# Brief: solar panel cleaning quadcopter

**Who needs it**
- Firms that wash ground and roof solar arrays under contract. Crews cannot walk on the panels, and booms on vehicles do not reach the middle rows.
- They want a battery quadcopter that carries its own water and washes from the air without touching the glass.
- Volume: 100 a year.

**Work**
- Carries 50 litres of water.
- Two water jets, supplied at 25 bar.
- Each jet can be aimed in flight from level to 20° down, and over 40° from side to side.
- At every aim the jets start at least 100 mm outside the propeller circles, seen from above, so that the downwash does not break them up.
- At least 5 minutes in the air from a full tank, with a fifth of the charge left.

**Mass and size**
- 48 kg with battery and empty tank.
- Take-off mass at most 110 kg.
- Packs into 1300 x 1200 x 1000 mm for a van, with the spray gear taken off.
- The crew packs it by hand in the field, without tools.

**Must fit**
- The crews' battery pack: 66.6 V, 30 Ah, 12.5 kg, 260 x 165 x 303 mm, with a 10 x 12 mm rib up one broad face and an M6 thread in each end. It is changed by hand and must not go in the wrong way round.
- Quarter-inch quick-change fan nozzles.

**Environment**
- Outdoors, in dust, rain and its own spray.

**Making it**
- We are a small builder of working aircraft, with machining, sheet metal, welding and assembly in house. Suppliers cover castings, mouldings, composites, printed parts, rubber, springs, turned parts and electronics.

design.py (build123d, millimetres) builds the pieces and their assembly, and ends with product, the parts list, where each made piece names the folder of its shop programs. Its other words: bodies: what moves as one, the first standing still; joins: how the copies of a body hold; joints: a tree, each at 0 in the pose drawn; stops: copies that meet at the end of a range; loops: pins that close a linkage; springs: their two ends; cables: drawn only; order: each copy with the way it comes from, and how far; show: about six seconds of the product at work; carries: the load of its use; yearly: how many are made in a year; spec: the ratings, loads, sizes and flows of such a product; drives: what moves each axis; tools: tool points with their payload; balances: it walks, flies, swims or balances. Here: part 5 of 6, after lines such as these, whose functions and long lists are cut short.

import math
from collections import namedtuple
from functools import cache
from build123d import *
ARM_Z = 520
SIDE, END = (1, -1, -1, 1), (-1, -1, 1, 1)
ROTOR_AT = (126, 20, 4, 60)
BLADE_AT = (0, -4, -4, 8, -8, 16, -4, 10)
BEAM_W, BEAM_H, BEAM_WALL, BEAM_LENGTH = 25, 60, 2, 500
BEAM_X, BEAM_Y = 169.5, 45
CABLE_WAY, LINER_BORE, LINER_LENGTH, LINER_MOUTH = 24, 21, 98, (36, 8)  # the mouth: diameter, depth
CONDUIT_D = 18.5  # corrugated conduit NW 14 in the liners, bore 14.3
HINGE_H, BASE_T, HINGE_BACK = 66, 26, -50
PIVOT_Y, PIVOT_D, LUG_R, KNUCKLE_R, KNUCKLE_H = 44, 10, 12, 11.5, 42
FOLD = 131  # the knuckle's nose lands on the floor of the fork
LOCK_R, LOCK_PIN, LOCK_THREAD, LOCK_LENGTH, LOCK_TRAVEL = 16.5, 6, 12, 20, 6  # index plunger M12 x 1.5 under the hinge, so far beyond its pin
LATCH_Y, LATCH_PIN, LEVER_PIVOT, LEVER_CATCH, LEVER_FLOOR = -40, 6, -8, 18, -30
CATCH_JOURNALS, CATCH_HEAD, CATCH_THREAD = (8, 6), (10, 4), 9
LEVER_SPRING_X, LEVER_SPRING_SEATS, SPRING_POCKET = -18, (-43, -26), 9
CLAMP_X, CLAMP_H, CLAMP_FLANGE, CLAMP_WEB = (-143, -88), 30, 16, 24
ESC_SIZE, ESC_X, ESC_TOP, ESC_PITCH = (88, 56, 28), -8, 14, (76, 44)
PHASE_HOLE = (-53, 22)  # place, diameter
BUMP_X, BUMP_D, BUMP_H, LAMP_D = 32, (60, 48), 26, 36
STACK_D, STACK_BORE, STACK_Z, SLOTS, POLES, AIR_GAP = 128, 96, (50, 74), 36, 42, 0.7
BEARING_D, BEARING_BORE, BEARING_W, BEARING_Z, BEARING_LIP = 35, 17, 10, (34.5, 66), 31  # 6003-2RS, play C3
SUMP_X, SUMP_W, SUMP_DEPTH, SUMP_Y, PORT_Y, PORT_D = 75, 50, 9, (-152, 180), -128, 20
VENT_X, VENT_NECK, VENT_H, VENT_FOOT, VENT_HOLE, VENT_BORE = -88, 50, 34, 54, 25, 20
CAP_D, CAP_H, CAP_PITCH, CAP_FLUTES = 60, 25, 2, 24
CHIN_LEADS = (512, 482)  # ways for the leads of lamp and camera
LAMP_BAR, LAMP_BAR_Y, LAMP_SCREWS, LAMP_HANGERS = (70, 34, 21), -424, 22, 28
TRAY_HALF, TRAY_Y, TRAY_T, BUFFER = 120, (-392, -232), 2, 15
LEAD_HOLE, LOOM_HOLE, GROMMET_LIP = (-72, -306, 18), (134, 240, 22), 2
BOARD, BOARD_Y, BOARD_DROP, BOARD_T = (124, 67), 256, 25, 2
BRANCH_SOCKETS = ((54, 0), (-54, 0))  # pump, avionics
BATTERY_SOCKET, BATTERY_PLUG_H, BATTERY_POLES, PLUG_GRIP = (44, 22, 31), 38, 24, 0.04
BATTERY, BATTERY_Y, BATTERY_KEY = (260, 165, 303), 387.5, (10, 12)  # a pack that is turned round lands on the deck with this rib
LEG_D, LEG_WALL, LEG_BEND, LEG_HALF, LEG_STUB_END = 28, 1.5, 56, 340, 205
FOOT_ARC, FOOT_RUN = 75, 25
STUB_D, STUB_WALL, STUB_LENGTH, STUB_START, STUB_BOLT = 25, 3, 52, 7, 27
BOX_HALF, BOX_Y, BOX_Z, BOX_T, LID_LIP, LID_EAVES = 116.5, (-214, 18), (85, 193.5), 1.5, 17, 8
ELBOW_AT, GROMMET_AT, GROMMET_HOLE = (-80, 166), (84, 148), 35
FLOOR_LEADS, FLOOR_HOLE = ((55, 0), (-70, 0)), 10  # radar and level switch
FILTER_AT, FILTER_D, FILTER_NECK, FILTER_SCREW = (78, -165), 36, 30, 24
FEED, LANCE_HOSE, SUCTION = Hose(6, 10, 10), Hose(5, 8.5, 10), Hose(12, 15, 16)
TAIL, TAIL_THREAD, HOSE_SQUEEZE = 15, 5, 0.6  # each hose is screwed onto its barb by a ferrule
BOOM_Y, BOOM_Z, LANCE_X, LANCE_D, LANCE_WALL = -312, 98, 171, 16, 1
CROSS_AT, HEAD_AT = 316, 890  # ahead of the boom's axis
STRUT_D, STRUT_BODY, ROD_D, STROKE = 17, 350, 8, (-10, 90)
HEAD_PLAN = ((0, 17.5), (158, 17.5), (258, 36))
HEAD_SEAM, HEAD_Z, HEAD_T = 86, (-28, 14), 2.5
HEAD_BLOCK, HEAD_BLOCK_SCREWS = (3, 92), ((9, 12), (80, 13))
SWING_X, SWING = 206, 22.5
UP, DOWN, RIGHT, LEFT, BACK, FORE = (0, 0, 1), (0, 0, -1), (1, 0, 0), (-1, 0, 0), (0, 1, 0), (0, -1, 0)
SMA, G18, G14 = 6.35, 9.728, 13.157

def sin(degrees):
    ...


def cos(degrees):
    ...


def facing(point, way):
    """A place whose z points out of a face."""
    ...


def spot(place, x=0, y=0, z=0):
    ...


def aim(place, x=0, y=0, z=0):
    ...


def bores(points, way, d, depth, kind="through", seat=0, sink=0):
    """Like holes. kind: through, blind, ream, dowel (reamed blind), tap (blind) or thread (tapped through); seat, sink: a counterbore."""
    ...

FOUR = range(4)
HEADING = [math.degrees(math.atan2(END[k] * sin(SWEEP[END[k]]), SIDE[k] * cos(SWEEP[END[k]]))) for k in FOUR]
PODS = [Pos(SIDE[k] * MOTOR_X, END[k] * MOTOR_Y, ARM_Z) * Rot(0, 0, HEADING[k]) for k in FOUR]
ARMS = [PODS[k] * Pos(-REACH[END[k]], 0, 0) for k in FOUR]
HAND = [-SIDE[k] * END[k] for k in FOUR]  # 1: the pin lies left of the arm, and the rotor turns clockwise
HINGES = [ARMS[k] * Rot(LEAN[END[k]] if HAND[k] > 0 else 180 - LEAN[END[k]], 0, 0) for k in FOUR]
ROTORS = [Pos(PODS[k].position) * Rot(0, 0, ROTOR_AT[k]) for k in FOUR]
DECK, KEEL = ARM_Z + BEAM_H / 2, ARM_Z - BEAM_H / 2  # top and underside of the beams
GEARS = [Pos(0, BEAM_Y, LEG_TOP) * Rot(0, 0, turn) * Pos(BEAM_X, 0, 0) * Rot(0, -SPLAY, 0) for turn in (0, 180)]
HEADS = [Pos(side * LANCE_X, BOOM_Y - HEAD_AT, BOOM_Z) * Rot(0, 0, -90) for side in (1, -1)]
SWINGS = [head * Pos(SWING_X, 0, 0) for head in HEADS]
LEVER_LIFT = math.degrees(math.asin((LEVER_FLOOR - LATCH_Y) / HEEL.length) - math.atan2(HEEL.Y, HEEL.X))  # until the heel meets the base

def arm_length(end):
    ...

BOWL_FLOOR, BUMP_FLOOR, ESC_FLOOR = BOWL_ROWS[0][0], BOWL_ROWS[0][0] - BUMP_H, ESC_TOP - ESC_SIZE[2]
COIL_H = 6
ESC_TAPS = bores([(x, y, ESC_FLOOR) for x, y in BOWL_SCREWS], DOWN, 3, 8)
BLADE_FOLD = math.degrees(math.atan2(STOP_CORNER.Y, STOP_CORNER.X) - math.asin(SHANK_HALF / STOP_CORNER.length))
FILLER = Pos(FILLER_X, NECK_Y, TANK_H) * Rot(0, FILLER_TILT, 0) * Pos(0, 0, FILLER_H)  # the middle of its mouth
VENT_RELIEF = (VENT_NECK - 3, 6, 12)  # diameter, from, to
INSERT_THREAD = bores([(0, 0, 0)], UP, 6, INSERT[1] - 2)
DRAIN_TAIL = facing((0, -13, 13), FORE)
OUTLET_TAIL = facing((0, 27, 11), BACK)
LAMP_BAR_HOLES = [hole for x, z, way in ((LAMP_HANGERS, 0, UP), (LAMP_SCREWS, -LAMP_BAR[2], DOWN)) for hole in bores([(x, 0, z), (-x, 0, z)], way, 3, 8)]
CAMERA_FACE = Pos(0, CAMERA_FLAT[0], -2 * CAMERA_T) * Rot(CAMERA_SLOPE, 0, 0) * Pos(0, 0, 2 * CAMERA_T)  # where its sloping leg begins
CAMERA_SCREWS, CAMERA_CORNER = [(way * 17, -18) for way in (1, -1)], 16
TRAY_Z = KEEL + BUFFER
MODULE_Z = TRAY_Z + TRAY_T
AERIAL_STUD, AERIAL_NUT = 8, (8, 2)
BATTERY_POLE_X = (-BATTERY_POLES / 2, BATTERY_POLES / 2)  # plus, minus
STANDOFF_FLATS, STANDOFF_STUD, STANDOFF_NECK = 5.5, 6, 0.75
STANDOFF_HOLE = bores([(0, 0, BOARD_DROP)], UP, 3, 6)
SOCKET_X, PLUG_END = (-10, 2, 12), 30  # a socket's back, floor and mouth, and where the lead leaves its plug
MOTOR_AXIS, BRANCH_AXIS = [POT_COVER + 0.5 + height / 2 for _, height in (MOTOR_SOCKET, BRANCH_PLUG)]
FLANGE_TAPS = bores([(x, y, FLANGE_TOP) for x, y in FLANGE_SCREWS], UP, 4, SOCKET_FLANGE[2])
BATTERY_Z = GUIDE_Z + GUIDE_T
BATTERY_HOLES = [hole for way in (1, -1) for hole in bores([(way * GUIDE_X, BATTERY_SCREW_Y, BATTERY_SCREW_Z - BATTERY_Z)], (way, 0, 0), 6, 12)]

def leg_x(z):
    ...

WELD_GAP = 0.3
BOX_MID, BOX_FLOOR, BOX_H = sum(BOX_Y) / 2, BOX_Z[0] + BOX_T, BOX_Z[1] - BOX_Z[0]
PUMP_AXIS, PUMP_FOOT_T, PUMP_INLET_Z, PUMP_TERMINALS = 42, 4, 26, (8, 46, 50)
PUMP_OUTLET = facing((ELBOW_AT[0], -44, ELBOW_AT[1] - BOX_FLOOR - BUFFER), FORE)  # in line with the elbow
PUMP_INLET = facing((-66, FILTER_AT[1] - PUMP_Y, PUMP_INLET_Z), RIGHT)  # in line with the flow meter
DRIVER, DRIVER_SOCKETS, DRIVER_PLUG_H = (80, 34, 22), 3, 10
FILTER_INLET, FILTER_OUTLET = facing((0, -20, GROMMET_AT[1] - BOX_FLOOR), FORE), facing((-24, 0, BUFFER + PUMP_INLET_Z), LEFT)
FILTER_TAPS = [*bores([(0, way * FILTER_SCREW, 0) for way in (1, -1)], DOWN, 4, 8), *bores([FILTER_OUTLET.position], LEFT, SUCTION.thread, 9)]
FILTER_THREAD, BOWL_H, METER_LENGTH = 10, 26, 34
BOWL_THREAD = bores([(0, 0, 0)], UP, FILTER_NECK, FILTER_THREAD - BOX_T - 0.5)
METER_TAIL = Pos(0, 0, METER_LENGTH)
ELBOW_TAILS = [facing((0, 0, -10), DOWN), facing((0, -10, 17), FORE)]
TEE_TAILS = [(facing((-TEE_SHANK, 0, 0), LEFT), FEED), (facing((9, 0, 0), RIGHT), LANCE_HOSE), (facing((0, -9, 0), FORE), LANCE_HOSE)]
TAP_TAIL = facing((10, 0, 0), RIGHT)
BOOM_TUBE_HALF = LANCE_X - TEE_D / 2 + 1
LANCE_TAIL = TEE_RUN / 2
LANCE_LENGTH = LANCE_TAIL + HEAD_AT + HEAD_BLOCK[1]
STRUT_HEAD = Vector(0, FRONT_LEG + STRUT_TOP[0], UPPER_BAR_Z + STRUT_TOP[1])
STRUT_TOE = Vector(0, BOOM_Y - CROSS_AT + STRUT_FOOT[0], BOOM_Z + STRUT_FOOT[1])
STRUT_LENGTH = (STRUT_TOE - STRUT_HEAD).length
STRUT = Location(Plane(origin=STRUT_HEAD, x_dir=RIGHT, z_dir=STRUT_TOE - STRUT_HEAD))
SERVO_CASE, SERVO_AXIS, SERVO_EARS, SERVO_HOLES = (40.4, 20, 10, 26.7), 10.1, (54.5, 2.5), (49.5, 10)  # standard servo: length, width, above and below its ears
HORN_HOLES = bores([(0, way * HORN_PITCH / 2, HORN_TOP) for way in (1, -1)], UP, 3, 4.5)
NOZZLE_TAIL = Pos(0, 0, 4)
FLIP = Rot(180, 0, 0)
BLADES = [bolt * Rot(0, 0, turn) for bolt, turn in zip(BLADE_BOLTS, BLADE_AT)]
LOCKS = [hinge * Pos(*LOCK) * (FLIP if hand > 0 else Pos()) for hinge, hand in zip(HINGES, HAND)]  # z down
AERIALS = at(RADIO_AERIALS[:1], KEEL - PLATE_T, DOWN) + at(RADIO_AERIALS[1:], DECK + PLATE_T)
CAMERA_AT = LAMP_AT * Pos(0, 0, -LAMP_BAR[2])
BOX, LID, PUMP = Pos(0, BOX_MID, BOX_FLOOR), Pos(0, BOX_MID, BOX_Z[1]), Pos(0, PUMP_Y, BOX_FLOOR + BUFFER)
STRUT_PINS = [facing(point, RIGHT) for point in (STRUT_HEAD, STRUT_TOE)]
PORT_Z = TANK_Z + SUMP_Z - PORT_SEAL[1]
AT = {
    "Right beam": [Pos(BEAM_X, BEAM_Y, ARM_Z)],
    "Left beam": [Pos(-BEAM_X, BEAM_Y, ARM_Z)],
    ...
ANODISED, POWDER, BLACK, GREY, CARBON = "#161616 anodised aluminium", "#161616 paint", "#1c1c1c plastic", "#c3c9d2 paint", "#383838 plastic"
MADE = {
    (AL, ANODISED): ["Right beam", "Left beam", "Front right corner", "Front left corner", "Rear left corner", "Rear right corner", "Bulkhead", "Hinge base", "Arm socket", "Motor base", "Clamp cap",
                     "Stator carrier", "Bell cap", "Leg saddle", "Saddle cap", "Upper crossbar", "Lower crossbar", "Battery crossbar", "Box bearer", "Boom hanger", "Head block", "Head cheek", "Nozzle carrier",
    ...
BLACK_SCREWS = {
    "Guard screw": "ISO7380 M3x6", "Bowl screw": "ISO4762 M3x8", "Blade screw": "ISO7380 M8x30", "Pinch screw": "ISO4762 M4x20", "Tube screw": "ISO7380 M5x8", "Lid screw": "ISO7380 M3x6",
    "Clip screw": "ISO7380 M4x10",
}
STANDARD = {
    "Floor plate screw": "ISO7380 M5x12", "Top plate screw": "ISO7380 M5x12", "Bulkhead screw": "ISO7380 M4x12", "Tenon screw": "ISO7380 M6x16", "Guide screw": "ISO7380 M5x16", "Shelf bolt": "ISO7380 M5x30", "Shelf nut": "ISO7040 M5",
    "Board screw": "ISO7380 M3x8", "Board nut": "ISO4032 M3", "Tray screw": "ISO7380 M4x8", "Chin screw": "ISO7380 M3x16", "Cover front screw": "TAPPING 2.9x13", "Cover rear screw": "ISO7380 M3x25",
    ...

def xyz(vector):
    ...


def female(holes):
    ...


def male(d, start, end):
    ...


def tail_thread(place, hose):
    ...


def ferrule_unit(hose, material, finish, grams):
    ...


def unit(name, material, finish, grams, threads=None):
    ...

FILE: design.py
MOTOR_KIT = "frameless outrunner motor 128 x 24, 36 slots, 42 poles, 60 rpm/V, 18S, 15 N m, with thermistor"
PUMP_UNIT = "three-plunger pump 2.5 MPa 20 L/min with bypass valve and brushless motor 66 V 1100 W"
PUSH_ROD = "in-line electric linear actuator 12 V 1 A, 150 N, 15 mm/s, stroke 100, with potentiometer and end switches"
SERVO = "sealed digital servo, standard size, 7.4 V 2.5 A, 2 N m, with metal disc horn"
COUPLER = "quick coupler 1/4 inch, G1/4, with 15 degree fan nozzle 1.8 mm"
PLUNGER = "index plunger M12x1.5, pin 6, travel 6, no rest position"
BUFFER_UNIT = unit("rubber buffer mount 15 x 15 M4, two tapped holes", "rubber and zinc steel", "black rubber", 7, female(bores([(0, 0, 0)], DOWN, 4, 7) + bores([(0, 0, BUFFER)], UP, 4, 7)))
UNITS = {
    "Front arm tube": unit(f"carbon fibre tube 50 x 46, {arm_length(-1)} long", "carbon fibre", CARBON, 330),
    "Rear arm tube": unit(f"carbon fibre tube 50 x 46, {arm_length(1)} long", "carbon fibre", CARBON, 310),
    "Lance": unit(f"carbon fibre tube 16 x 14, {LANCE_LENGTH:.0f} long", "carbon fibre", CARBON, 73),
    "Boom tube": unit(f"carbon fibre tube 16 x 14, {2 * BOOM_TUBE_HALF:.0f} long", "carbon fibre", CARBON, 24),
    "Stator stack": unit(MOTOR_KIT, "laminated silicon steel", "steel", 620),
    "Stator winding": unit(MOTOR_KIT, "copper, varnished", "copper", 140),
    "Magnet ring": unit(MOTOR_KIT, "neodymium magnets", "nickel", 195),
    "Speed controller": unit("potted sensorless speed controller 18S, 100 A, 200 A peak, CAN, with lamp output", "aluminium", ANODISED, 260, female(ESC_TAPS)),
    "Position lamp": unit("LED position lamp 12 V 2 W", "PC", "#303030 plastic", 10),
    **{f"{hand} blade": unit(f"folding propeller blade 50 inch, {hand.lower()}, 3500 rpm, one of a balanced pair", "carbon fibre reinforced PA66", "#4a4a4c plastic", 254) for hand in ("Clockwise", "Anticlockwise")},
    "Wave washer": {**unit("wave spring washer for bearing 6202, 34.6 x 29 x 0.4, 60 N", "spring steel", "bright steel", 0.9), "flexible": True},
    "Ring pin": unit("slotted spring pin 2.5 x 6", "spring steel", "blackened steel", 0.15),
    "Lock body": unit(PLUNGER, "zinc steel", "zinc steel", 16, male(LOCK_THREAD, -1, -LOCK_LENGTH)),
    "Lock pin": unit(PLUNGER, "steel pin, blackened, with a pa6 knob", BLACK, 16),
    "Lock plug": unit("blanking plug M12x1.5", "PA6", BLACK, 1.3, male(LOCK_THREAD, 0, -8)),
    "Lever pin": unit("ground pin 6 x 65, 17-4 PH hardened to H900", "stainless steel 17-4 PH", "stainless steel", 14.3),
    "Slot trim": unit(f"rubber edge trim for {BEAM_WALL} mm sheet, joined to a ring", "rubber EPDM", "black rubber", 2),
    "Upper leg sleeve": unit("slit rubber sleeve for tube 28, short", "rubber EPDM", "black rubber", 4.5),
    "Lower leg sleeve": unit("slit rubber sleeve for tube 28, long", "rubber EPDM", "black rubber", 11.5),
    "Blade washer": unit("PTFE washer 12.2 x 34 x 1", "PTFE", "#505050 plastic", 1.7),
    "Hinge bush": unit("flanged composite bush 10 x 12 x 9, flange 18", "steel strip with sintered bronze and PTFE lining", "tin-plated steel", 3.4),
    "Boom bush": unit("flanged plain bush 16 x 18 x 12, flange 24, plastic", "POM", "#505050 plastic", 1.2),
    "Battery": unit("lithium battery pack 18S 66.6 V 30 Ah with protection, fuse and thermistors", "lithium cells in PC-ABS", "#2a2a2a plastic", 12500, female(BATTERY_HOLES)),
    "Battery screw": unit("knurled thumb screw M6x12", "stainless steel", "stainless steel", 27, male(6, 0, -12)),
    "Battery socket": unit("sealed anti-spark battery socket 100 V 300 A, 800 A peak, with flange and board pins", "PA6 and copper", BLACK, 85, female(FLANGE_TAPS)),
    "Battery plug": unit("anti-spark battery plug 100 V 300 A, 800 A peak", "PA6 and copper", "#c0281e plastic", 55),
    "Motor socket": unit("sealed two-pole socket with 8 mm bullets, right angle, 200 A", "PA6 and brass", "#e8b020 plastic", 18),
    "Motor plug": unit("sealed single-pole plug, 8 mm bullet, male, 200 A", "PA6 and brass", "#c0281e plastic", 9),
    "Motor return plug": unit("sealed single-pole plug, 8 mm bullet, female, 200 A", "PA6 and brass", BLACK, 9),
    "Board potting": unit("clear two-part potting compound", "silicone rubber", "clear", 85),
    "Branch socket": unit("XT60 socket, right angle, 30 A", "PA6 and brass", "#e8b020 plastic", 5),
    "Branch plug": unit("XT60 plug, 30 A", "PA6 and brass", "#e8b020 plastic", 5),
    "Board standoff": unit("male-female hexagon standoff M3 x 25 + 6, 5.5 across flats, brass", "brass", "brass", 5.57, female(STANDOFF_HOLE) + male(3, -STANDOFF_NECK, -STANDOFF_STUD)),
    "Tray buffer": BUFFER_UNIT,
    "Pump buffer": BUFFER_UNIT,
    "Flight controller": unit("flight controller 12 V 5 W with two IMUs, compass and barometer", "aluminium", ANODISED, 87),
    "Radio unit": unit("control and video radio 12 V 8 W with fan", "aluminium", ANODISED, 74),
    "Bus hub": unit("CAN hub with servo, lamp and push rod outputs, 12 V", "ABS", BLACK, 45),
    "Converter": unit("DC converter 40-160 V to 12 V 10 A and 7.4 V 6 A", "aluminium", ANODISED, 130),
    "RTK receiver": unit("RTK receiver 12 V 2 W", "aluminium", ANODISED, 50),
    "RTK aerial": unit("helical GNSS aerial 26 x 40", "ABS", BLACK, 18),
    "Radio aerial": unit("whip aerial 2.4 GHz on an SMA bulkhead socket", "TPE and brass", BLACK, 12, male(SMA, 0, -AERIAL_STUD)),
    "Aerial nut": unit("SMA nut 1/4-36", "brass", "brass", 0.4, female(bores([(0, 0, 0)], DOWN, SMA, AERIAL_NUT[1]))),
    "Terrain radar": unit("terrain radar 12 V 3 W", "PC", "#8a8a86 plastic", 90),
    "Lamp bar": unit("LED landing lamp bar 12 V 10 W", "aluminium", ANODISED, 60, female(LAMP_BAR_HOLES)),
    "Camera": unit("HD pilot camera 12 V 2 W", "aluminium", ANODISED, 35, female(bores([(x, y, 0) for x, y in CAMERA_SCREWS], UP, 3, 8))),
    "Tank insert": unit("blind knurled insert M6 for moulding in", "brass", "brass", 5, female(INSERT_THREAD)),
    "Strainer gauze": unit("filter sock, 0.5 mm mesh", "nylon fabric", "#f4f4f2 plastic", 2),
    "Filler lid": unit("soft push-on cap for 4 inch tube, 19 deep", "PVC", "black rubber", 49),
    "Port seal": unit("top-hat tank grommet, hole 25, fitting 20", "rubber EPDM", "black rubber", 3),
    "Tank outlet": unit("push-in tank elbow 20 mm, hose 12 mm", "PP", BLACK, 22, tail_thread(OUTLET_TAIL, SUCTION)),
    "Level switch": unit("push-in level switch 20 mm with drain spigot", "PP", BLACK, 25, tail_thread(DRAIN_TAIL, FEED)),
    "Drain tap": unit("mini ball valve, hose 6 mm", "PP", BLACK, 7, tail_thread(TAP_TAIL, FEED)),
    "Pump": unit(PUMP_UNIT, "aluminium and brass", "aluminium", 1650, tail_thread(PUMP_OUTLET, FEED) + tail_thread(PUMP_INLET, SUCTION)),
    "Pump rotor": unit(PUMP_UNIT, "stainless steel", "stainless steel", 300),
    "Pump driver": unit("potted sensorless speed controller 18S, 40 A, CAN", "aluminium", ANODISED, 110),
    "Flow meter": unit("turbine flow meter 30 L/min, hose 12 mm", "PA6", BLACK, 45, male(SUCTION.thread, 0, -8) + tail_thread(METER_TAIL, SUCTION)),
    "Suction filter": unit("suction filter 30 L/min, 0.3 mm screen", "PP", BLACK, 50, female(FILTER_TAPS) + male(FILTER_NECK, 0, -FILTER_THREAD) + tail_thread(FILTER_INLET, SUCTION)),
    "Filter bowl": unit("screw bowl M30 for the suction filter, with its seal", "PP", BLACK, 8, female(BOWL_THREAD)),
    "Driver plug": unit("sealed keyed plug for the pump's driver, 40 A", "PA6 and brass", BLACK, 5),
    "Grommet": unit("rubber grommet 35 x 28 x 1.5", "rubber EPDM", "black rubber", 5),
    "Floor grommet": unit("rubber grommet 10 x 7 x 1.5", "rubber EPDM", "black rubber", 0.6),
    "Tee clip": {**unit("nylon P-clip 14 mm, 10 wide, M4, black", "PA6", BLACK, 1), "flexible": True},
    "Lead grommet": unit("rubber grommet 18 x 14 x 3", "rubber EPDM", "black rubber", 1.4),
    "Loom grommet": unit("rubber grommet 22 x 18 x 3", "rubber EPDM", "black rubber", 1.8),
    "Phase grommet": unit("rubber grommet 22 x 19 x 4", "rubber EPDM", "black rubber", 1.5),
    "Outlet elbow": unit("bulkhead elbow G1/4, pressure hose 6 mm", "brass", "brass", 65, male(G14, 0, -10) + [thread for tail in ELBOW_TAILS for thread in tail_thread(tail, FEED)]),
    "Elbow nut": unit("lock nut G1/4", "brass", "brass", 5, female(bores([(0, 0, 5)], UP, G14, 5))),
    "Hose tee": unit("tee for pressure hose, 6 mm to twice 5 mm", "brass", "blackened steel", 45, [thread for tail in TEE_TAILS for thread in tail_thread(*tail)]),
    "Suction ferrule": ferrule_unit(SUCTION, "PP", "#2b55a8 plastic", 1.5),
    "Feed ferrule": ferrule_unit(FEED, "brass", "brass", 7.5),
    "Lance ferrule": ferrule_unit(LANCE_HOSE, "brass", "brass", 7.5),
    "Push rod body": unit(PUSH_ROD, "aluminium", "#e8e8e8 anodised aluminium", 140),
    "Push rod": unit(PUSH_ROD, "stainless steel", "stainless steel", 60),
    "Servo case": unit(SERVO, "PA6, glass-filled", BLACK, 59),
    "Servo output": unit(SERVO, "aluminium", "aluminium", 5, female(HORN_HOLES)),
    "Hose tail": unit("hose tail G1/8, pressure hose 5 mm", "brass", "brass", 9, male(G18, 0, -6) + tail_thread(NOZZLE_TAIL, LANCE_HOSE)),
    "Quick coupler": unit(COUPLER, "brass", "brass", 58, male(G14, 0, -9)),
    "Nozzle": unit(COUPLER, "stainless steel and PP", "#f0dc1e plastic", 14),
}
PIECES = {
    **{name: {"folder": name.lower().replace(" ", "_"), "material": material, "finish": finish} for (material, finish), names in MADE.items() for name in names},
    **{name: {"bought": size, "finish": "stainless steel"} for name, size in STANDARD.items()},
    **{name: {"bought": size, "finish": "blackened steel"} for name, size in BLACK_SCREWS.items()},
    "Blade ring": {"bought": "ORING 13x2", "finish": "black rubber"},
    **UNITS,
}

PIECES["Vent neck"]["threads"] = [{"male": True, "d": VENT_NECK, "pitch": CAP_PITCH, "from": [0, 0, VENT_H], "to": [0, 0, VENT_RELIEF[2]]}]
PIECES["Tank cap"]["threads"] = [{"male": False, "d": VENT_NECK, "pitch": CAP_PITCH, "from": [0, 0, 3 - CAP_H], "to": [0, 0, -4]}]
PIECES["Catch pin"]["threads"] = male(6, 1 - HINGE_H, -HINGE_H - CATCH_THREAD)


def share(name, k=0, of=1):
    """The numbers of the copies that fall to the k-th of several like units."""
    count = len(AT[name]) // of
    return range(k * count + 1, (k + 1) * count + 1)


def copies(names, k=0, of=1):
    return [f"{name}-{n}" for name in names for n in share(name, k, of)]


WHERE = ("front right", "front left", "rear left", "rear right")
HANDS = ("right", "left")
ARM_TUBES = copies(["Front arm tube", "Rear arm tube"])
BLADE_COPIES = [f"{'Clockwise' if HAND[n // 2] > 0 else 'Anticlockwise'} blade-{n // 4 * 2 + n % 2 + 1}" for n in range(8)]
BLADE_NAMES = [f"{where} blade {n}" for where in WHERE for n in (1, 2)]
ON_ARM = ["Arm socket", "Hinge bush", "Catch pin", "Tube screw", "Motor base", "Clamp cap", "Clamp screw", "Clamp shroud", "Shroud screw", "Pod guard", "Guard screw", "Pod bowl", "Bowl screw", "Position lamp", "Phase grommet",
          "Speed controller", "Controller screw", "Stator carrier", "Carrier screw", "Stator stack", "Stator winding", "Bearing outer ring", "Bearing spacer", "Wave washer",
          "Catch nut", "Socket liner", "Pod dowel"]
ON_ROTOR = ["Motor shaft", "Bearing inner ring", "Shaft spacer", "Shaft retainer", "Retainer screw", "Bell cap", "Flux ring", "Magnet ring", "Propeller hub", "Hub screw", "Hub plate", "Blade sleeve",
            "Blade washer", "Blade ring", "Blade screw", "Ring pin"]
ON_BOOM = ["Boom tube", "Boom tee", "Tee screw", "Tee nut", "Lance", "Strut lug", "Head block", "Head cheek", "Head floor plate", "Head front plate", "Head rear plate", "Head floor screw",
           "Head top screw", "Servo case", "Servo screw", "Servo nut", "Pivot bush"]
ON_NOZZLE = ["Nozzle carrier", "Servo output", "Horn screw", "Hose tail", "Quick coupler", "Nozzle"]
BODIES = {
    "frame": ["Right beam-1"],
    **{f"{WHERE[k]} arm": [ARM_TUBES[k], *copies(ON_ARM, k, 4)] for k in FOUR},
    **{f"{WHERE[k]} lever": copies(["Latch lever", "Lever pad", "Pad screw"], k, 4) for k in FOUR},
    **{f"{WHERE[k]} lock": copies(["Lock pin"], k, 4) for k in FOUR},
    **{f"{WHERE[k]} rotor": copies(ON_ROTOR, k, 4) for k in FOUR},
    **{name: [copy] for name, copy in zip(BLADE_NAMES, BLADE_COPIES)},
    "boom": copies(ON_BOOM) + copies(["Strut clamp screw", "Strut clamp nut"], 1, 2),
    "strut": ["Push rod body-1"],
    "rod": copies(["Push rod", "Rod pin", "Rod pin nut"]),
    **{f"{HANDS[h]} nozzle": [*copies(ON_NOZZLE, h, 2), f"Lance ferrule-{h + 3}"] for h in (0, 1)},
    "pump rotor": ["Pump rotor-1"],
}

JOINS = [
    *[[f"Leg-{h + 1}", copy, "weld"] for h in (0, 1) for copy in copies(["Side rail", "Leg stub", "Upper gusset", "Lower gusset"], h, 2)],
    *[[f"Side rail-{h}", f"Rail stub-{h}", "weld"] for h in (1, 2)],
    *[[f"Leg stub-{4 * h + 1}", copy, "weld"] for h in (0, 1) for copy in copies(["Upper gusset", "Lower gusset"], h, 2)],
    *[[f"Leg-{h + 1}", copy, "glue"] for h in (0, 1) for copy in copies(["Foot", "Upper leg sleeve", "Lower leg sleeve"], h, 2)],
    *[[f"{hand.capitalize()} beam-1", f"{end} {hand} corner-1", "glue"] for hand in HANDS for end in ("Front", "Rear")],
    *[[f"{hand.capitalize()} beam-1", copy, "snap"] for h, hand in enumerate(HANDS) for copy in copies(["Slot trim"], h, 2)],
    *[[f"Box bearer-{h}", f"Lower crossbar-{bar}", "clamp"] for h in (1, 2) for bar in (1, 3)],
    *[[f"Boom hanger-{h}", "Lower crossbar-1", "clamp"] for h in (1, 2)],
    *[[f"Boom hanger-{h}", f"Boom bush-{h}", "press"] for h in (1, 2)],
    *[[f"Boom tee-{n + 1}", tube_copy, "clamp"] for n in FOUR for tube_copy in (f"Boom tube-{n // 2 + 1}", f"Lance-{n % 2 + 1}")],
    ["Strut fork-1", "Upper crossbar-1", "clamp"],
    ["Strut lug-1", "Boom tube-2", "clamp"],
    *[[f"Head block-{h}", f"Lance-{h}", "glue"] for h in (1, 2)],
    *[[f"Head front plate-{h}", f"Pivot bush-{h}", "glue"] for h in (1, 2)],
    *[["Tank-1", copy, "overmould"] for copy in copies(["Tank insert"])],
    ["Filler strainer-1", "Strainer gauze-1", "glue"],
    ["Tank-1", "Filler lid-1", "press"],  # stretched over the neck by hand
    *[["Tank-1", copy, "snap"] for copy in copies(["Port seal", "Filler strainer"])],
    ["Port seal-1", "Tank outlet-1", "snap"],
    ["Port seal-2", "Level switch-1", "snap"],
    ["Right beam-1", "Tank pad-1", "glue"],
    ["Left beam-1", "Tank pad-2", "glue"],
    ["Tank-1", "Vent neck-1", "weld"],  # spin-welded
    *[["Avionics tray-1", copy, "glue"] for copy in copies(["Flight controller", "Radio unit", "Bus hub", "Converter"])],  # these and the units of the next two lines stand on double-sided foam tape
    *[["Front top plate-1", copy, "glue"] for copy in copies(["RTK receiver", "RTK aerial"])],
    *[["Pump box-1", copy, "glue"] for copy in copies(["Pump driver", "Terrain radar"])],
    *[[wall, held, "snap"] for wall, held in (("Front floor plate-1", "Lead grommet-1"), ("Rear floor plate-1", "Loom grommet-1"))],
    *[["Pump box-1", copy, how] for held, how in ((["Grommet", "Floor grommet"], "snap"), (["Lid nut"], "press")) for copy in copies(held)],
    ["Tee clip-1", "Hose tee-1", "clamp"],
    ["Tee clip-2", "Drain tap-1", "clamp"],
    *[["Board potting-1", copy, "glue"] for copy in copies(["Distribution board", "Board tray"])],
    ["Nose chin-1", "Nose gasket-1", "glue"],
    *[["Distribution board-1", copy, "solder"] for copy in copies(["Motor socket", "Branch socket", "Battery socket"])],
    *[[f"{kind} socket-{n}", f"{kind} plug-{n}", "press"] for kind in ("Motor", "Branch", "Battery") for n in share(f"{kind} plug")],  # pushed home by hand and held by their sprung contacts
    *[[f"Motor socket-{n}", f"Motor return plug-{n}", "press"] for n in share("Motor return plug")],
    *[["Pump driver-1", copy, "press"] for copy in copies(["Driver plug"])],
    *[[f"{WHERE[k].capitalize()} corner-1", copy, "press"] for k in FOUR for copy in copies(["Hinge dowel"], k, 4)],
    *[[f"Stator carrier-{k + 1}", f"Bearing outer ring-{2 * k + 2}", "press"] for k in FOUR],
    *[[f"{holder}-{k + 1}", copy, how] for k in FOUR for holder, held, how in (
        ("Hinge base", ["Lever pin"], "press"), ("Arm socket", ["Hinge bush"], "press"), ("Hinge pin", ["Pin clip"], "snap"), ("Motor base", ["Phase grommet"], "snap"), ("Pod bowl", ["Position lamp"], "glue"),
        ("Hinge base", ["Cable liner"], "glue"), ("Arm socket", ["Socket liner"], "glue"), ("Motor base", ["Pod dowel"], "press"), ("Stator carrier", ["Stator stack", "Bearing spacer"], "glue"),
        ("Motor shaft", ["Bearing inner ring"], "press"), ("Flux ring", ["Magnet ring"], "glue"), ("Flux ring", ["Bell cap", "Ring pin"], "press")) for copy in copies(held, k, 4)],
    *[[f"Arm socket-{k + 1}", ARM_TUBES[k], "glue"] for k in FOUR],
    *[[f"{half}-{k + 1}", ARM_TUBES[k], "clamp"] for k in FOUR for half in ("Motor base", "Clamp cap")],
]


# ---------------------------------------------------------------- Joints

STOW_HUB, STOW_BLADE = 12, 88  # for folding, the hub stands across its arm and both blades lie along it


def stowed(k):
    hub = (HEADING[k] + 90 + HAND[k] * STOW_HUB - ROTOR_AT[k] + 180) % 360 - 180
    return {f"{WHERE[k]} latch": LEVER_LIFT, f"{WHERE[k]} lock": LOCK_TRAVEL, f"{WHERE[k]} rotor": hub, **{BLADE_NAMES[2 * k + n]: way * STOW_BLADE - BLADE_AT[2 * k + n] for n, way in enumerate((1, -1))}}


def before_folding(k):
    """The rear arm goes first, and the front arm folds under it."""
    return {**stowed(k), **stowed(3 - k), **({f"{WHERE[3 - k]} fold": FOLD} if END[k] < 0 else {})}


def hinge(name, on, moves, place, **more):
    return {"name": name, "type": "hinge", "on": on, "moves": moves, "at": xyz(place.position), "axis": xyz(aim(place, z=1)), **more}


def linkage(stroke):
    """How far boom and strut have turned when the rod has moved."""
    head, toe = (point - Vector(0, BOOM_Y, BOOM_Z) for point in (STRUT_HEAD, STRUT_TOE))
    spread = lambda length: math.degrees(math.acos((head.length ** 2 + toe.length ** 2 - length ** 2) / (2 * head.length * toe.length)))
    boom = spread(STRUT_LENGTH + stroke) - spread(STRUT_LENGTH)
    return boom, math.copysign((toe.rotate(Axis.X, boom) - head).get_angle(toe - head), stroke)


BOOM_RANGE, STRUT_RANGE = zip(*[linkage(stroke) for stroke in STROKE])
JOINTS = [
    # Latch and lock both hold an arm open, and the lock holds it folded.
    # One side is folded after the other, rear arm and then front arm: with both rear arms forward at once and no battery, the machine would nod onto its boom.
    *[hinge(f"{WHERE[k]} fold", "frame", f"{WHERE[k]} arm", HINGES[k] * Pos(0, PIVOT_Y, 0), range=[0, FOLD], after=before_folding(k), holds_by=copies(["Latch lever", "Catch pin"], k, 4)) for k in FOUR],
    *[hinge(f"{WHERE[k]} latch", "frame", f"{WHERE[k]} lever", HINGES[k] * Pos(LEVER_PIVOT, LATCH_Y, 0) * FLIP, range=[0, LEVER_LIFT]) for k in FOUR],
    *[{"name": f"{WHERE[k]} lock", "type": "slide", "on": "frame", "moves": f"{WHERE[k]} lock", "at": xyz(place.position), "axis": xyz(aim(place, z=1)), "range": [0, LOCK_TRAVEL]} for k, place in enumerate(AT["Lock pin"])],
    *[hinge(f"{WHERE[k]} rotor", f"{WHERE[k]} arm", f"{WHERE[k]} rotor", ROTORS[k] * Pos(0, 0, BEARING_Z[1])) for k in FOUR],
    *[hinge(name, f"{WHERE[n // 2]} rotor", name, BLADES[n], range=[way * BLADE_FOLD - BLADE_AT[n] for way in (-1, 1)], holds_by=[f"Blade washer-{2 * n + 2}", BLADE_COPIES[n]])
      for n, name in enumerate(BLADE_NAMES)],
    hinge("boom pitch", "frame", "boom", facing((0, BOOM_Y, BOOM_Z), RIGHT), range=list(BOOM_RANGE)),
    hinge("strut swing", "frame", "strut", STRUT_PINS[0], range=list(STRUT_RANGE)),
    {"name": "push rod", "type": "slide", "on": "strut", "moves": "rod", "at": xyz(spot(STRUT, z=STRUT_BODY)), "axis": xyz(aim(STRUT, z=1)), "range": list(STROKE)},
    *[hinge(f"{HANDS[h]} swing", "boom", f"{HANDS[h]} nozzle", SWINGS[h], range=[-SWING, SWING]) for h in (0, 1)],
    hinge("pump", "frame", "pump rotor", AT["Pump rotor"][0]),
]
STOPS = [
    *[{"joint": f"{WHERE[k]} fold", "at": end, "between": copies(["Arm socket", "Hinge base"], k, 4)} for k in FOUR for end in (0, FOLD)],
    *[{"joint": f"{WHERE[k]} latch", "at": end, "between": copies(["Latch lever", stop], k, 4)} for k in FOUR for end, stop in ((0, "Catch pin"), (LEVER_LIFT, "Hinge base"))],
    *[{"joint": name, "at": way * BLADE_FOLD - BLADE_AT[n], "between": [BLADE_COPIES[n], f"Propeller hub-{n // 2 + 1}"]} for n, name in enumerate(BLADE_NAMES) for way in (-1, 1)],
]
SPRINGS = [{"copy": f"Latch spring-{k + 1}", **{end: [body, xyz(spot(HINGES[k], LEVER_SPRING_X, y))] for end, body, y in zip(("to", "from"), (f"{WHERE[k]} lever", "frame"), LEVER_SPRING_SEATS)}} for k in FOUR]

DRIVES = [
    *[{"joint": f"{WHERE[k]} rotor", "by": copies(["Stator stack", "Magnet ring"], k, 4), "rated": 15, "peak": 28, "speed": 19800} for k in FOUR],
    {"joint": "push rod", "by": ["Push rod body-1", "Push rod-1"], "rated": 150, "peak": 200, "speed": 15},
    *[{"joint": f"{HANDS[h]} swing", "by": copies(["Servo case", "Servo output"], h, 2), "rated": 1, "peak": 2, "speed": 360} for h in (0, 1)],
    {"joint": "pump", "by": ["Pump-1", "Pump rotor-1"], "rated": 3.3, "peak": 6, "speed": 19000},
]


# ---------------------------------------------------------------- Cables and hoses

# Rails
#   66.6 V (75.6 V full), 240 A in hover with a full tank and the pump running, 750 A for seconds: battery, with its own protection and fuse, by two 35 mm2 leads and the anti-spark plug to the potted distribution board.
#     Four motor sockets, 55 A each in hover (2360 rpm, 13 N m), 182 A at the peak (3300 rpm, 28 N m): a pair of 8 AWG leads through beam, corner, hinge and arm to each speed controller.
#     Pump socket, fused 30 A on the board, 17 A: loom beside the right leg to the pump's driver.
#     Avionics socket, fused 5 A on the board, 2 A: lead through the left beam to the converter. The surge diode clamps at 126 V; converter and capacitors bear 160 V.
#   12 V, 10 A: converter to the hub, and from there to flight controller, radio, RTK receivers, radar, flow meter, level switch, lamp bar, camera and push rod.
#   7.4 V, 6 A: converter to the hub, and from there to both servos.
# Drivers and inputs
#   Each rotor: its speed controller, three 8 AWG phase leads (82 A in hover, 176 A at the peak) and a thermistor lead; it also feeds the position lamp. Commands come by a CAN lead from the flight controller.
#   Pump: its driver, three phase leads; CAN and 12 V come by the second lead of the loom, and go on to flow meter, level switch and radar.
#   Push rod: the hub's bridge, one five-core lead with its potentiometer. Servos: the hub's outputs, a three-core lead through each lance.
#   Radio: a coaxial lead to each of its two aerials.
#   Stop: the pilot disarms by radio, which switches off all five drivers; pulling the battery plug isolates the machine. There are no brakes.
# Water
#   Tank outlet, clear hose 12 x 15, suction filter, flow meter, pump, pressure hose 6 x 10, elbow, tee, and a pressure hose 5 x 8.5 through each lance: 18 L/min, with the pump at 25 bar.

RED, JACKET, BLUE, CLEAR, SLATE = "#b02018 rubber", "black rubber", "#1e3a66 rubber", "#b8b8b4 plastic", "#6a6c70 rubber"


def along(body, points, frame=Pos()):
    return [(body, spot(frame, *point)) for point in points]


def cable(d, finish, *stretches):
    """A cable through the points of its stretches; at each it heads from the one before to the one after."""
    run = [point for stretch in stretches for point in stretch]
    steps = [(b - a).normalized() for (_, a), (_, b) in zip(run, run[1:])]
    ways = [(a + b).normalized() for a, b in zip([steps[0], *steps], [*steps, steps[-1]])]
    return {"d": d, "finish": finish, "through": [[body, xyz(point), xyz(way)] for (body, point), way in zip(run, ways)]}


def on_side(side, plan, z=None):
    """Points in the frame, given for the right side."""
    return along("frame", [(side * x, y, *(rest or [z])) for x, y, *rest in plan])


BEAM_ENTRY, BEAM_RUN, BEAM_EXIT = [(148, 230), (164, 218), (BEAM_X, 196)], [(BEAM_X, 60), (BEAM_X, -112)], [(164, -138), (153, -154), (141, -173)]


def out_of(name, n, body="frame"):
    """A hose's first stretch, straight out of a ferrule."""
    return along(body, [(0, 0, TAIL), (0, 0, TAIL + 3)], AT[name][n - 1])


def through_hinge(k, y, z):
    return along("frame", [(x, y, z) for x in (4 - LINER_LENGTH, -56, -10)], ARMS[k]) + along(f"{WHERE[k]} arm", [(x, y, z) for x in (10, 70, 125)], ARMS[k])


def through_arm(k, across, up, turn):
    """From the corner to the speed controller. Three loose turns in the tube pay out when the arm folds."""
    arm = f"{WHERE[k]} arm"
    coil = [(185 + 15 * n, 14 * cos(turn + 90 * n), 14 * sin(turn + 90 * n)) for n in range(13)]
    end = (6 * cos(turn) + 2 * sin(turn), 6 + abs(across))
    return (through_hinge(k, HAND[k] * across, up) + along(arm, [(167, 0.9 * coil[0][1], 0.9 * coil[0][2]), *coil, (383, *coil[-1][1:])], ARMS[k])
            + along(arm, [(-300, *coil[-1][1:]), (-130, *end), (CLAMP_X[1], *end), (ESC_X - ESC_SIZE[0] / 2, *end)], PODS[k]))


def arm_cables(k):
    side, arm = SIDE[k], f"{WHERE[k]} arm"
    # A slit corrugated conduit NW 14, bonded in the base's liner, carries the leads across the fold, and pushes them back into the tube when the arm opens.
    lines = [cable(CONDUIT_D, JACKET, through_hinge(k, 0, 0))]
    for way, colour, name in ((1, RED, "Motor plug"), (-1, JACKET, "Motor return plug")):
        level, y = ARM_Z + 3.3 * way, AT[name][k].position.Y
        start = along("frame", [(PLUG_END + out, 0, 0) for out in (0, 4)], AT[name][k])
        if END[k] < 0:
            route = on_side(side, [(118, y + 2, level + 8)]) + on_side(side, BEAM_ENTRY + BEAM_RUN + BEAM_EXIT + [(134, -195)], level)
        else:
            route = on_side(side, [(110, 0.6 * y + 112, level + 8)])
        lines.append(cable(6.5, colour, start, route, through_arm(k, -1, 3.3 * way, 90 - 60 * way)))
    start = on_side(side, [(8 + 5 * (END[k] < 0) + 10 * (END[k] < 0), -327, MODULE_Z + 9), (12 + 16 * (END[k] < 0), -314, MODULE_Z + 12), (60, -296, ARM_Z + 12), (104, -240, ARM_Z + 13)])
    if END[k] < 0:
        route = on_side(side, [(114, -210, ARM_Z + 6), (132, -204, ARM_Z)])
    else:
        route = on_side(side, [(122, -198), *(BEAM_ENTRY + BEAM_RUN + BEAM_EXIT)[::-1], (130, 250)], ARM_Z + 11) + on_side(side, [(126, 274, ARM_Z + 3)])
    lines.append(cable(3.5, JACKET, start, route, through_arm(k, 4, 0, 270)))
    for d, (dx, dy) in ((6.5, (0, 3.8)), (6.5, (-3.5, -1.9)), (6.5, (3.5, -1.9)), (1.5, (4.6, 2.6))):  # phases and thermistor
        lines.append(cable(d, JACKET, along(arm, [(PHASE_HOLE[0] + dx + 8, dy, ESC_TOP), (PHASE_HOLE[0] + dx - 3.5, dy, STACK_Z[0] - COIL_H)], PODS[k])))
    lines.append(cable(2, JACKET, along(arm, [(BUMP_X + 1, 0, ESC_FLOOR - 4), (BUMP_X, 0, BUMP_FLOOR + 9)], PODS[k])))
    return lines


def from_driver(n, x=0):
    """Up out of one of the plugs of the pump's driver: supply, phases, signals."""
    return along("frame", [(x, 0, DRIVER_PLUG_H + up) for up in (0, 3)], AT["Driver plug"][n])


def loom(shift, *start):
    """Down behind the tank, in a loop beside the right leg, and through the grommet into the pump box."""
    x, y, _ = LOOM_HOLE
    route = [(x + shift, y, KEEL + 6), (x + shift, y, KEEL - 14), (160 + shift, 214, 430), (176 + shift, 40, 382), (190 + shift, -150, 310), (222 + shift, -198, 242), (232 + shift, -204, 188),
             (205 + shift, -222, 142 - shift), (160, -252, 132 - shift), (114, -256, 142 - shift), (GROMMET_AT[0] + 8, -228, GROMMET_AT[1] - shift), (GROMMET_AT[0] + 9, -204, GROMMET_AT[1] - shift),
             (103, -165, 150 - shift), (104, -90, 156 - shift), (88, -40, 168 - shift)]
    return [*start, along("frame", route)]


def to_head(h, y):
    """Into the tail of a lance and out of its front end."""
    return along("boom", [(x, y, 0) for x in (-HEAD_AT - LANCE_TAIL - 4, -HEAD_AT + 30, 0, HEAD_BLOCK[1] + 2)], HEADS[h])


def head_lines(h):
    side, nozzle, (x, y, _) = (1, -1)[h], f"{HANDS[h]} nozzle", LEAD_HOLE
    across = [(24, -168, 73), (56, -206, 63), (100, -222, 61), (150, -234, 70), (169, -264, 93)] if side > 0 else [(-36, -208, 70), (-64, -222, 62), (-100, -224, 61), (-150, -234, 70), (-172, -264, 93)]
    hose = cable(LANCE_HOSE.d, JACKET, out_of("Lance ferrule", h + 1), along("frame", across), to_head(h, 2 * side), along("boom", [(150, 2 * side, 0)], HEADS[h]),
                 along(nozzle, [(-18, 0, 0)], SWINGS[h]), out_of("Lance ferrule", h + 3, nozzle)[:1])
    drop = along("frame", [(x + 12 * side, -324, MODULE_Z + 7), (x + 4 * side, y - 8, MODULE_Z + 8), (x + 3 * side, y + 2, TRAY_Z), (x + 3 * side, y + 2, KEEL - 8), (x + 30 * side, -290, 462)])
    leg = on_side(side, [(130, -280, 446), (170, -274, 410), (leg_x(270) - 8, -274, 270), (leg_x(150) - 14, -272, 150), (184, -258, 120), (LANCE_X - 4, -264, BOOM_Z + 5), (LANCE_X - 4.5, -279, BOOM_Z)])
    out = along("boom", [(122, -4 * side, -8), (HEAD_PLAN[1][0] - 18, 0, HEAD_Z[0] + 4), (HEAD_PLAN[1][0] - 17, 0, HEAD_Z[0] - 7), (160, 0, -48), (SWING_X - SERVO_AXIS, 0, -48)], HEADS[h])
    return [hose, cable(3, JACKET, drop, leg, to_head(h, -4.5 * side), out)]


BRANCH_X, BRANCH_Z = BRANCH_SOCKETS[0][0] + PLUG_END, DECK - BOARD_DROP + BRANCH_AXIS
PLUG_TOP = DECK - BOARD_DROP + BATTERY_SOCKET[2] + BATTERY_PLUG_H
CABLES = [
    *[cable(11, colour, along("frame", [(x, 324, BATTERY_Z + BATTERY[2]), (x, 324, PLUG_TOP + 4), (x, 290, PLUG_TOP + 40), (x, BOARD_Y, PLUG_TOP + 6), (x, BOARD_Y, PLUG_TOP)]))
      for x, colour in zip(BATTERY_POLE_X, (RED, JACKET))],
    *[line for k in FOUR for line in arm_cables(k)],
    cable(8, JACKET, *loom(4, on_side(1, [(BRANCH_X, BOARD_Y, BRANCH_Z), (BRANCH_X + 8, BOARD_Y, BRANCH_Z), (125, 248, 523)])), along("frame", [(48, -10, 163)]), from_driver(0)[::-1]),
    cable(5, JACKET, *loom(-3, along("frame", [(-58, -324, MODULE_Z + 7), (-54, -310, MODULE_Z + 8), (0, -302, MODULE_Z + 5), (70, -284, MODULE_Z + 7), (112, -222, ARM_Z - 8)]),
                           on_side(1, (BEAM_ENTRY + BEAM_RUN + BEAM_EXIT)[::-1], ARM_Z - 10.5)), along("frame", [(40, -16, 178), (-4, -2, 168)]), from_driver(2, 6)[::-1]),
    cable(5, JACKET, on_side(-1, [(BRANCH_X, BOARD_Y, BRANCH_Z), (BRANCH_X + 6, BOARD_Y, BRANCH_Z), (126, 248, 516)]), on_side(-1, BEAM_ENTRY + BEAM_RUN + BEAM_EXIT + [(124, -193), (100, -204), (52, -214)], ARM_Z - 10.5),
          on_side(-1, [(30, -232), (30, -248)], MODULE_Z + 10)),
    cable(5, JACKET, on_side(-1, [(10, -248), (10, -236), (36, -222), (62, -250), (70, -284), (92, -306), (92, -326)], MODULE_Z + 11)),  # converter to hub
    cable(3, JACKET, on_side(-1, [(80, -326), (78, -316), (58, -308), (36, -314), (31, -329)], MODULE_Z + 9)),  # hub to flight controller
    cable(3, JACKET, on_side(1, [(59, -324), (57, -314), (45, -309), (33, -316), (31, -329)], MODULE_Z + 7)),  # radio to flight controller
    *[cable(3, JACKET, on_side(side, [(49, -231, DECK + 10), (47, -220, DECK + 10), (26, -220, DECK + 9), (14, -234, DECK), (12, -254, ARM_Z + 16), (6, -300, ARM_Z + 10), (5, -329, MODULE_Z + 9)])) for side in (1, -1)],
    *[cable(2.5, JACKET, on_side(side, [(142, -254), (132, -244), (112, -246), (92, -250)], DECK + 7)) for side in (1, -1)],  # aerials
    cable(2.5, JACKET, on_side(1, [(87, -324), (87, -300), (76, -250), (40, -220)], MODULE_Z + 8), along("frame", [(10, -215, 512), *[spot(AERIALS[0], z=-AERIAL_STUD - up) for up in (4, 0)]])),
    cable(2.5, JACKET, on_side(1, [(92, -324, MODULE_Z + 8), (92, -300, MODULE_Z + 9), (70, -226, 530), (0, -200, 534)]), on_side(-1, [(116, -196), *(BEAM_ENTRY + BEAM_RUN + BEAM_EXIT)[::-1]], ARM_Z + 8),
          along("frame", [(-122, 249, 530), *[spot(AERIALS[1], z=-AERIAL_STUD - down) for down in (2, 0)]])),
    cable(3, JACKET, on_side(-1, [(46, -346), (41, -356), (38, -378), (10, -386), (0, -398), (0, LAMP_BAR_Y + LAMP_BAR[1] / 2)], CHIN_LEADS[0])),
    cable(3, JACKET, along("frame", [(74, -324, MODULE_Z + 8), (73, -312, MODULE_Z + 7), (-LEAD_HOLE[0], LEAD_HOLE[1], TRAY_Z), (60, -318, KEEL + 6), (20, -350, KEEL), (2, -380, CHIN_LEADS[1]),
                                     (0, -406, CHIN_LEADS[1])]), along("frame", [(0, 4, -12), (0, -8, -12)], CAMERA_AT * CAMERA_FACE)),
    cable(4, JACKET, along("frame", [(-68, -324, MODULE_Z + 7), (-70, -315, MODULE_Z + 7), (LEAD_HOLE[0], LEAD_HOLE[1] - 3, TRAY_Z), (LEAD_HOLE[0], LEAD_HOLE[1] - 3, KEEL - 8), (-76, -316, 420),
                                     (-68, -322, 360), (-44, -336, 338)]), along("strut", [(-22, 0, 46), (-STRUT_D / 2, 0, 46)], STRUT)),
    *[cable(3.5, JACKET, from_driver(1, dx), along("frame", [Vector(PUMP_TERMINALS) + Vector(dx, out, drop) for out, drop in ((42, -2), (20, 0), (0, 0))], PUMP)) for dx in (-5, 0, 5)],
    cable(2.5, JACKET, from_driver(2), along("frame", [(-15, -5, 146), (-15, -17, 134), (-15, -20, 104), (-14, -34, 92), (4, -110, 91), (9, -143, 91), (18, -161, 93), (34, -165, 100), (37, -165, 113.5)])),  # flow meter
    cable(2.5, JACKET, from_driver(2, -4), along("frame", [(-14, -3, 145), (10, -13, 132), (46, -12, 110), (*FLOOR_LEADS[0], BOX_FLOOR + 6), (*FLOOR_LEADS[0], BOX_Z[0] - 2),
                                                          (48, -16, BOX_Z[0] - 9), (10, -44, BOX_Z[0] - 8), (0, -64, BOX_Z[0] - 8)])),  # radar
    cable(2.5, JACKET, from_driver(2, -8), along("frame", [(-36, 4, 146), (-62, 1, 128), (*FLOOR_LEADS[1], BOX_FLOOR + 6), (*FLOOR_LEADS[1], BOX_Z[0] - 2), (-88, -6, 64), (-116, -20, 66),
                                       (-126, -70, 120), (-124, -116, 192), (-108, PORT_Y, PORT_Z - 13), (-87, PORT_Y, PORT_Z - 13)])),  # level switch
    cable(SUCTION.d, CLEAR, out_of("Suction ferrule", 1), along("frame", [(SUMP_X - 1, -204, 207), (62, -280, 228), (58, -335, 232), (61, -378, 190), (68, -335, 148), (FILTER_AT[0], -280, GROMMET_AT[1]),
                                                                          (FILTER_AT[0], -228, GROMMET_AT[1])]), out_of("Suction ferrule", 2)[::-1]),
    cable(SUCTION.d, CLEAR, out_of("Suction ferrule", 3), out_of("Suction ferrule", 4)[::-1]),
    cable(FEED.d, BLUE, out_of("Feed ferrule", 1), out_of("Feed ferrule", 2)[::-1]),
    cable(FEED.d, BLUE, out_of("Feed ferrule", 3), along("frame", [(-92, -231, 116), (-124, -229, 106), (-156, -210, 94), (-156, -180, 70), (-122, -162, 61), (-98, -160, 64)]), out_of("Feed ferrule", 4)[::-1]),
    cable(FEED.d, SLATE, out_of("Feed ferrule", 5), along("frame", [(-64, -72, 205), (-36, -62, 205), (60, -62, 205), (136, -63, 205), (168, -70, 180), (174, -100, 120), (160, -126, 70), (122, -132, 60), (84, -132, 63)]),
          out_of("Feed ferrule", 6)[::-1]),
    *[line for h in (0, 1) for line in head_lines(h)],
]


# ---------------------------------------------------------------- Order of assembly


def step(what, way, travel):
    return {"put": what, "from": xyz(way), "travel": travel}


def fit(name, k=0, of=1, way=UP, travel=60, only=None):
    """Steps for a unit's copies of a piece. way is in the piece's own axes; those that come from one side share a step."""
    by_way = {}
    for n in only or share(name, k, of):
        by_way.setdefault(tuple(round(v, 4) + 0 for v in aim(AT[name][n - 1], *way)), []).append(f"{name}-{n}")
    return [step(what, way, travel) for way, what in by_way.items()]


def aside(name, steps):
    return {"group": name, "steps": [{"put": steps[0]["put"]}, *steps[1:]] if "put" in steps[0] else steps}


def group(name, steps, way, travel):
    """Built aside, then put in."""
    return [aside(name, steps), step([f"@{name}"], way, travel)]


def side_steps(h):
    beam_name, corners = (("Right beam", ("Front right corner", "Rear right corner")), ("Left beam", ("Front left corner", "Rear left corner")))[h]
    return group(f"{HANDS[h]} side", fit(beam_name) + fit("Slot trim", h, 2) + fit(corners[0], way=FORE) + fit(corners[1], way=BACK), UP, 90)


def leg_steps(h):
    frame, side = GEARS[h], (1, -1)[h]
    swing_in = {"put": [f"Side rail-{h + 1}"], "turn": {"at": xyz(spot(AT["Side rail"][h], LEG_D / 2 + WELD_GAP, 0, STUB_D / 2)), "axis": xyz(aim(frame, 1)), "angle": 20},
                "path": [xyz(aim(frame, 0, 16, 6)), xyz(aim(frame, 60))]}
    steps = [*fit("Leg", h, 2), swing_in, *fit("Leg stub", h, 2, RIGHT), *fit("Rail stub", h, 2, RIGHT), *fit("Upper gusset", h, 2, RIGHT), *fit("Lower gusset", h, 2, RIGHT),
             *fit("Foot", h, 2, (0, -sin(FOOT_ARC / 2), -cos(FOOT_ARC / 2))), *fit("Upper leg sleeve", h, 2, RIGHT), *fit("Lower leg sleeve", h, 2, RIGHT),
             *[step([f"{name}-{k + 1}"], way, 60) for k in FOUR if SIDE[k] == side for name, way in (("Leg plug", (0, -END[k], 0)), ("Leg saddle", UP))]]
    return group(f"{HANDS[h]} leg", steps, (side, 0, 0), 80)


def head_steps(h):
    put_in = lambda name, way=UP, travel=60: fit(name, h, 2, way, travel)
    carrier = put_in("Nozzle carrier") + [{"put": [f"Hose tail-{h + 1}"], "from": [0, 1, 0], "travel": 40}, *fit("Lance ferrule", only=[h + 3]), step(copies(["Quick coupler", "Nozzle"], h, 2), FORE, 40)]
    steps = [*put_in("Head floor plate"), *put_in("Head block"), *put_in("Head cheek"), *put_in("Head floor screw"), step(copies(["Servo case", "Servo output"], h, 2), UP, 90),
             *put_in("Servo screw"), *put_in("Servo nut"), *group(f"{HANDS[h]} carrier", carrier, UP, 50), *put_in("Horn screw"), *put_in("Lance", LEFT, 120),
             *group(f"{HANDS[h]} head lid", put_in("Head front plate") + put_in("Pivot bush", DOWN), UP, 30), step([f"Head rear plate-{h + 1}"], UP, 30), *put_in("Head top screw")]
    return steps


def arm_steps(k):
    put_in = lambda name, way=UP, travel=80: fit(name, k, 4, way, travel)
    bearing = lambda n: step([f"Bearing outer ring-{2 * k + n}", f"Bearing inner ring-{2 * k + n}"], DOWN, 60)
    bell = [*put_in("Motor shaft"), *put_in("Bell cap"), *put_in("Flux ring", DOWN), *put_in("Ring pin", UP, 20), *put_in("Magnet ring", DOWN), *put_in("Propeller hub"), *put_in("Hub screw")]
    motor = [*put_in("Stator carrier"), bearing(2), *put_in("Bearing spacer", DOWN), *put_in("Shaft spacer", DOWN), bearing(1), step(copies(["Stator stack", "Stator winding"], k, 4), UP, 60),
             *group(f"{WHERE[k]} bell", bell, UP, 80), *put_in("Shaft retainer", DOWN), *put_in("Retainer screw")]
    socket_steps = put_in("Arm socket") + put_in("Hinge bush") + put_in("Catch pin") + put_in("Catch nut") + put_in("Socket liner", UP, 90)
    inward = aim(ARMS[k], -1)
    arm = [*put_in("Motor base"), *put_in("Pod dowel"), *put_in("Wave washer"), *put_in("Phase grommet"), *put_in("Pod guard"), *put_in("Guard screw"), *group(f"{WHERE[k]} motor", motor, UP, 40), *put_in("Carrier screw"), *put_in("Speed controller", DOWN), *put_in("Controller screw"),
           step([ARM_TUBES[k]], DOWN, 60), *put_in("Clamp cap"), *put_in("Clamp screw"), *group(f"{WHERE[k]} bowl", put_in("Pod bowl") + put_in("Position lamp", UP, 110), DOWN, 90),
           *put_in("Bowl screw"), *put_in("Clamp shroud", LEFT, 780), *put_in("Shroud screw"), *group(f"{WHERE[k]} socket", socket_steps, inward, 100), *put_in("Tube screw")]
    lever = put_in("Latch lever") + put_in("Lever pad", DOWN) + put_in("Pad screw")
    return [*put_in("Hinge dowel"), *put_in("Hinge base", RIGHT), *put_in("Hinge bolt"), *put_in("Cable liner", UP, 120), *group(f"{WHERE[k]} arm", arm, -inward, 100),
            *put_in("Hinge pin"), *put_in("Pin clip", LEFT, 30), *put_in("Lock spacer", UP, 30), step(copies(["Lock body", "Lock pin"], k, 4), aim(LOCKS[k], z=1), 35), *put_in("Lock plug", UP, 30),
            *put_in("Latch spring", UP, 30), *group(f"{WHERE[k]} lever", lever, aim(HINGES[k], 0, -1), 30), *put_in("Lever pin")]


def propeller_steps(k):
    washers = share("Blade washer", k, 4)
    return [*fit("Blade sleeve", k, 4), *fit("Blade washer", only=washers[::2]), step(BLADE_COPIES[2 * k:2 * k + 2], UP, 60), *fit("Blade washer", only=washers[1::2]),
            *fit("Blade ring", k, 4), *fit("Hub plate", k, 4), *fit("Blade screw", k, 4)]


def plug_step(side):
    plugs = [f"{name}-{n}" for name in ("Motor plug", "Motor return plug", "Branch plug") for n in share(name) if side * AT[name][n - 1].position.X > 0]
    return {"put": plugs, "path": [[15 * side, 0, 0], [0, 120, 0], [0, 0, 60]]}


BOARD_STEPS = [*fit("Distribution board"), *fit("Motor socket"), *fit("Branch socket"), *fit("Battery socket"), *fit("Board standoff"), *fit("Board nut"),
               *fit("Board tray", way=DOWN), {"put": ["Board potting-1"], "in_place": "poured"}, *fit("Socket gasket")]
REAR_WEB_SCREWS = [n for n in share("Bulkhead screw") if AT["Bulkhead screw"][n - 1].position.Y > BOARD_Y]
BOX_STEPS = [
    *fit("Pump box"), *fit("Lid nut"), *fit("Pump buffer", travel=130), *fit("Pump screw", 0, 2), *fit("Grommet"), *fit("Floor grommet"),
    *fit("Outlet elbow"), *fit("Elbow nut", travel=40), *fit("Feed ferrule", travel=30, only=[2, 3]),
    *group("hose tee", fit("Hose tee") + fit("Tee clip", 0, 2, FORE) + fit("Feed ferrule", only=[4]) + fit("Lance ferrule", 0, 2), DOWN, 40),
    *group("drain tap", fit("Drain tap") + fit("Tee clip", 1, 2, FORE) + fit("Feed ferrule", only=[6]), DOWN, 40), *fit("Clip screw"), *fit("Clip nut", travel=130),
    *group("pump", [{"put": ["Pump-1", "Pump rotor-1"]}, *fit("Feed ferrule", only=[1]), *fit("Suction ferrule", only=[4])], UP, 130), *fit("Pump screw", 1, 2, travel=130),
    *group("filter", fit("Suction filter") + fit("Flow meter") + fit("Suction ferrule", only=[2, 3]), UP, 130), *fit("Filter screw"), *fit("Filter bowl", way=DOWN, travel=30),
    *fit("Pump driver", way=BACK, travel=130), *fit("Driver plug", travel=100), *fit("Terrain radar"),
]
CRADLE_STEPS = [
    *fit("Lower crossbar", only=[1]), step(["Box bearer-1"], RIGHT, 130), step(["Box bearer-2"], LEFT, 130), *fit("Lower crossbar", way=RIGHT, travel=420, only=[3]),
    *group("pump box", BOX_STEPS, UP, 80), *fit("Box screw", travel=130),
    step(["Boom hanger-1"], RIGHT, 100), step(["Boom hanger-2"], LEFT, 100), *fit("Pinch screw"), *fit("Boom bush"), *fit("Boom tube", 0, 2, RIGHT, 400), *fit("Boom tee", 0, 2, LEFT),
]
GEAR_STEPS = [
    *CRADLE_STEPS, *leg_steps(0), *group("upper bar", fit("Upper crossbar") + fit("Strut fork", way=RIGHT, travel=200), LEFT, 60), *fit("Battery crossbar", way=LEFT), *fit("Lower crossbar", way=LEFT, only=[2]),
    *leg_steps(1), *fit("Crossbar bolt"), *fit("Crossbar nut"),
]
TIE_STEPS = [*fit("Boom tube", 1, 2), *fit("Strut lug", way=RIGHT, travel=200), *fit("Boom tee", 1, 2, LEFT)]
BOOM_STEPS = [*head_steps(0), *group("cross tube", TIE_STEPS, BACK, 380), *group("left lance", head_steps(1), FORE, 380)]
TANK_STEPS = [*fit("Tank"), *fit("Tank insert"), *fit("Vent neck"), *fit("Port seal"), *fit("Tank outlet"), *fit("Suction ferrule", only=[1]), *fit("Level switch"), *fit("Feed ferrule", only=[5]),
              *group("strainer", fit("Filler strainer") + fit("Strainer gauze", way=DOWN, travel=90), aim(FILLER, z=1), 90), *fit("Filler lid"), *fit("Tank cap")]
CAMERA_STEPS = [*fit("Camera bracket"), *fit("Camera", way=DOWN), *fit("Camera screw", 2, 3), *fit("Lamp bar"), *fit("Camera screw", 1, 3, travel=30)]
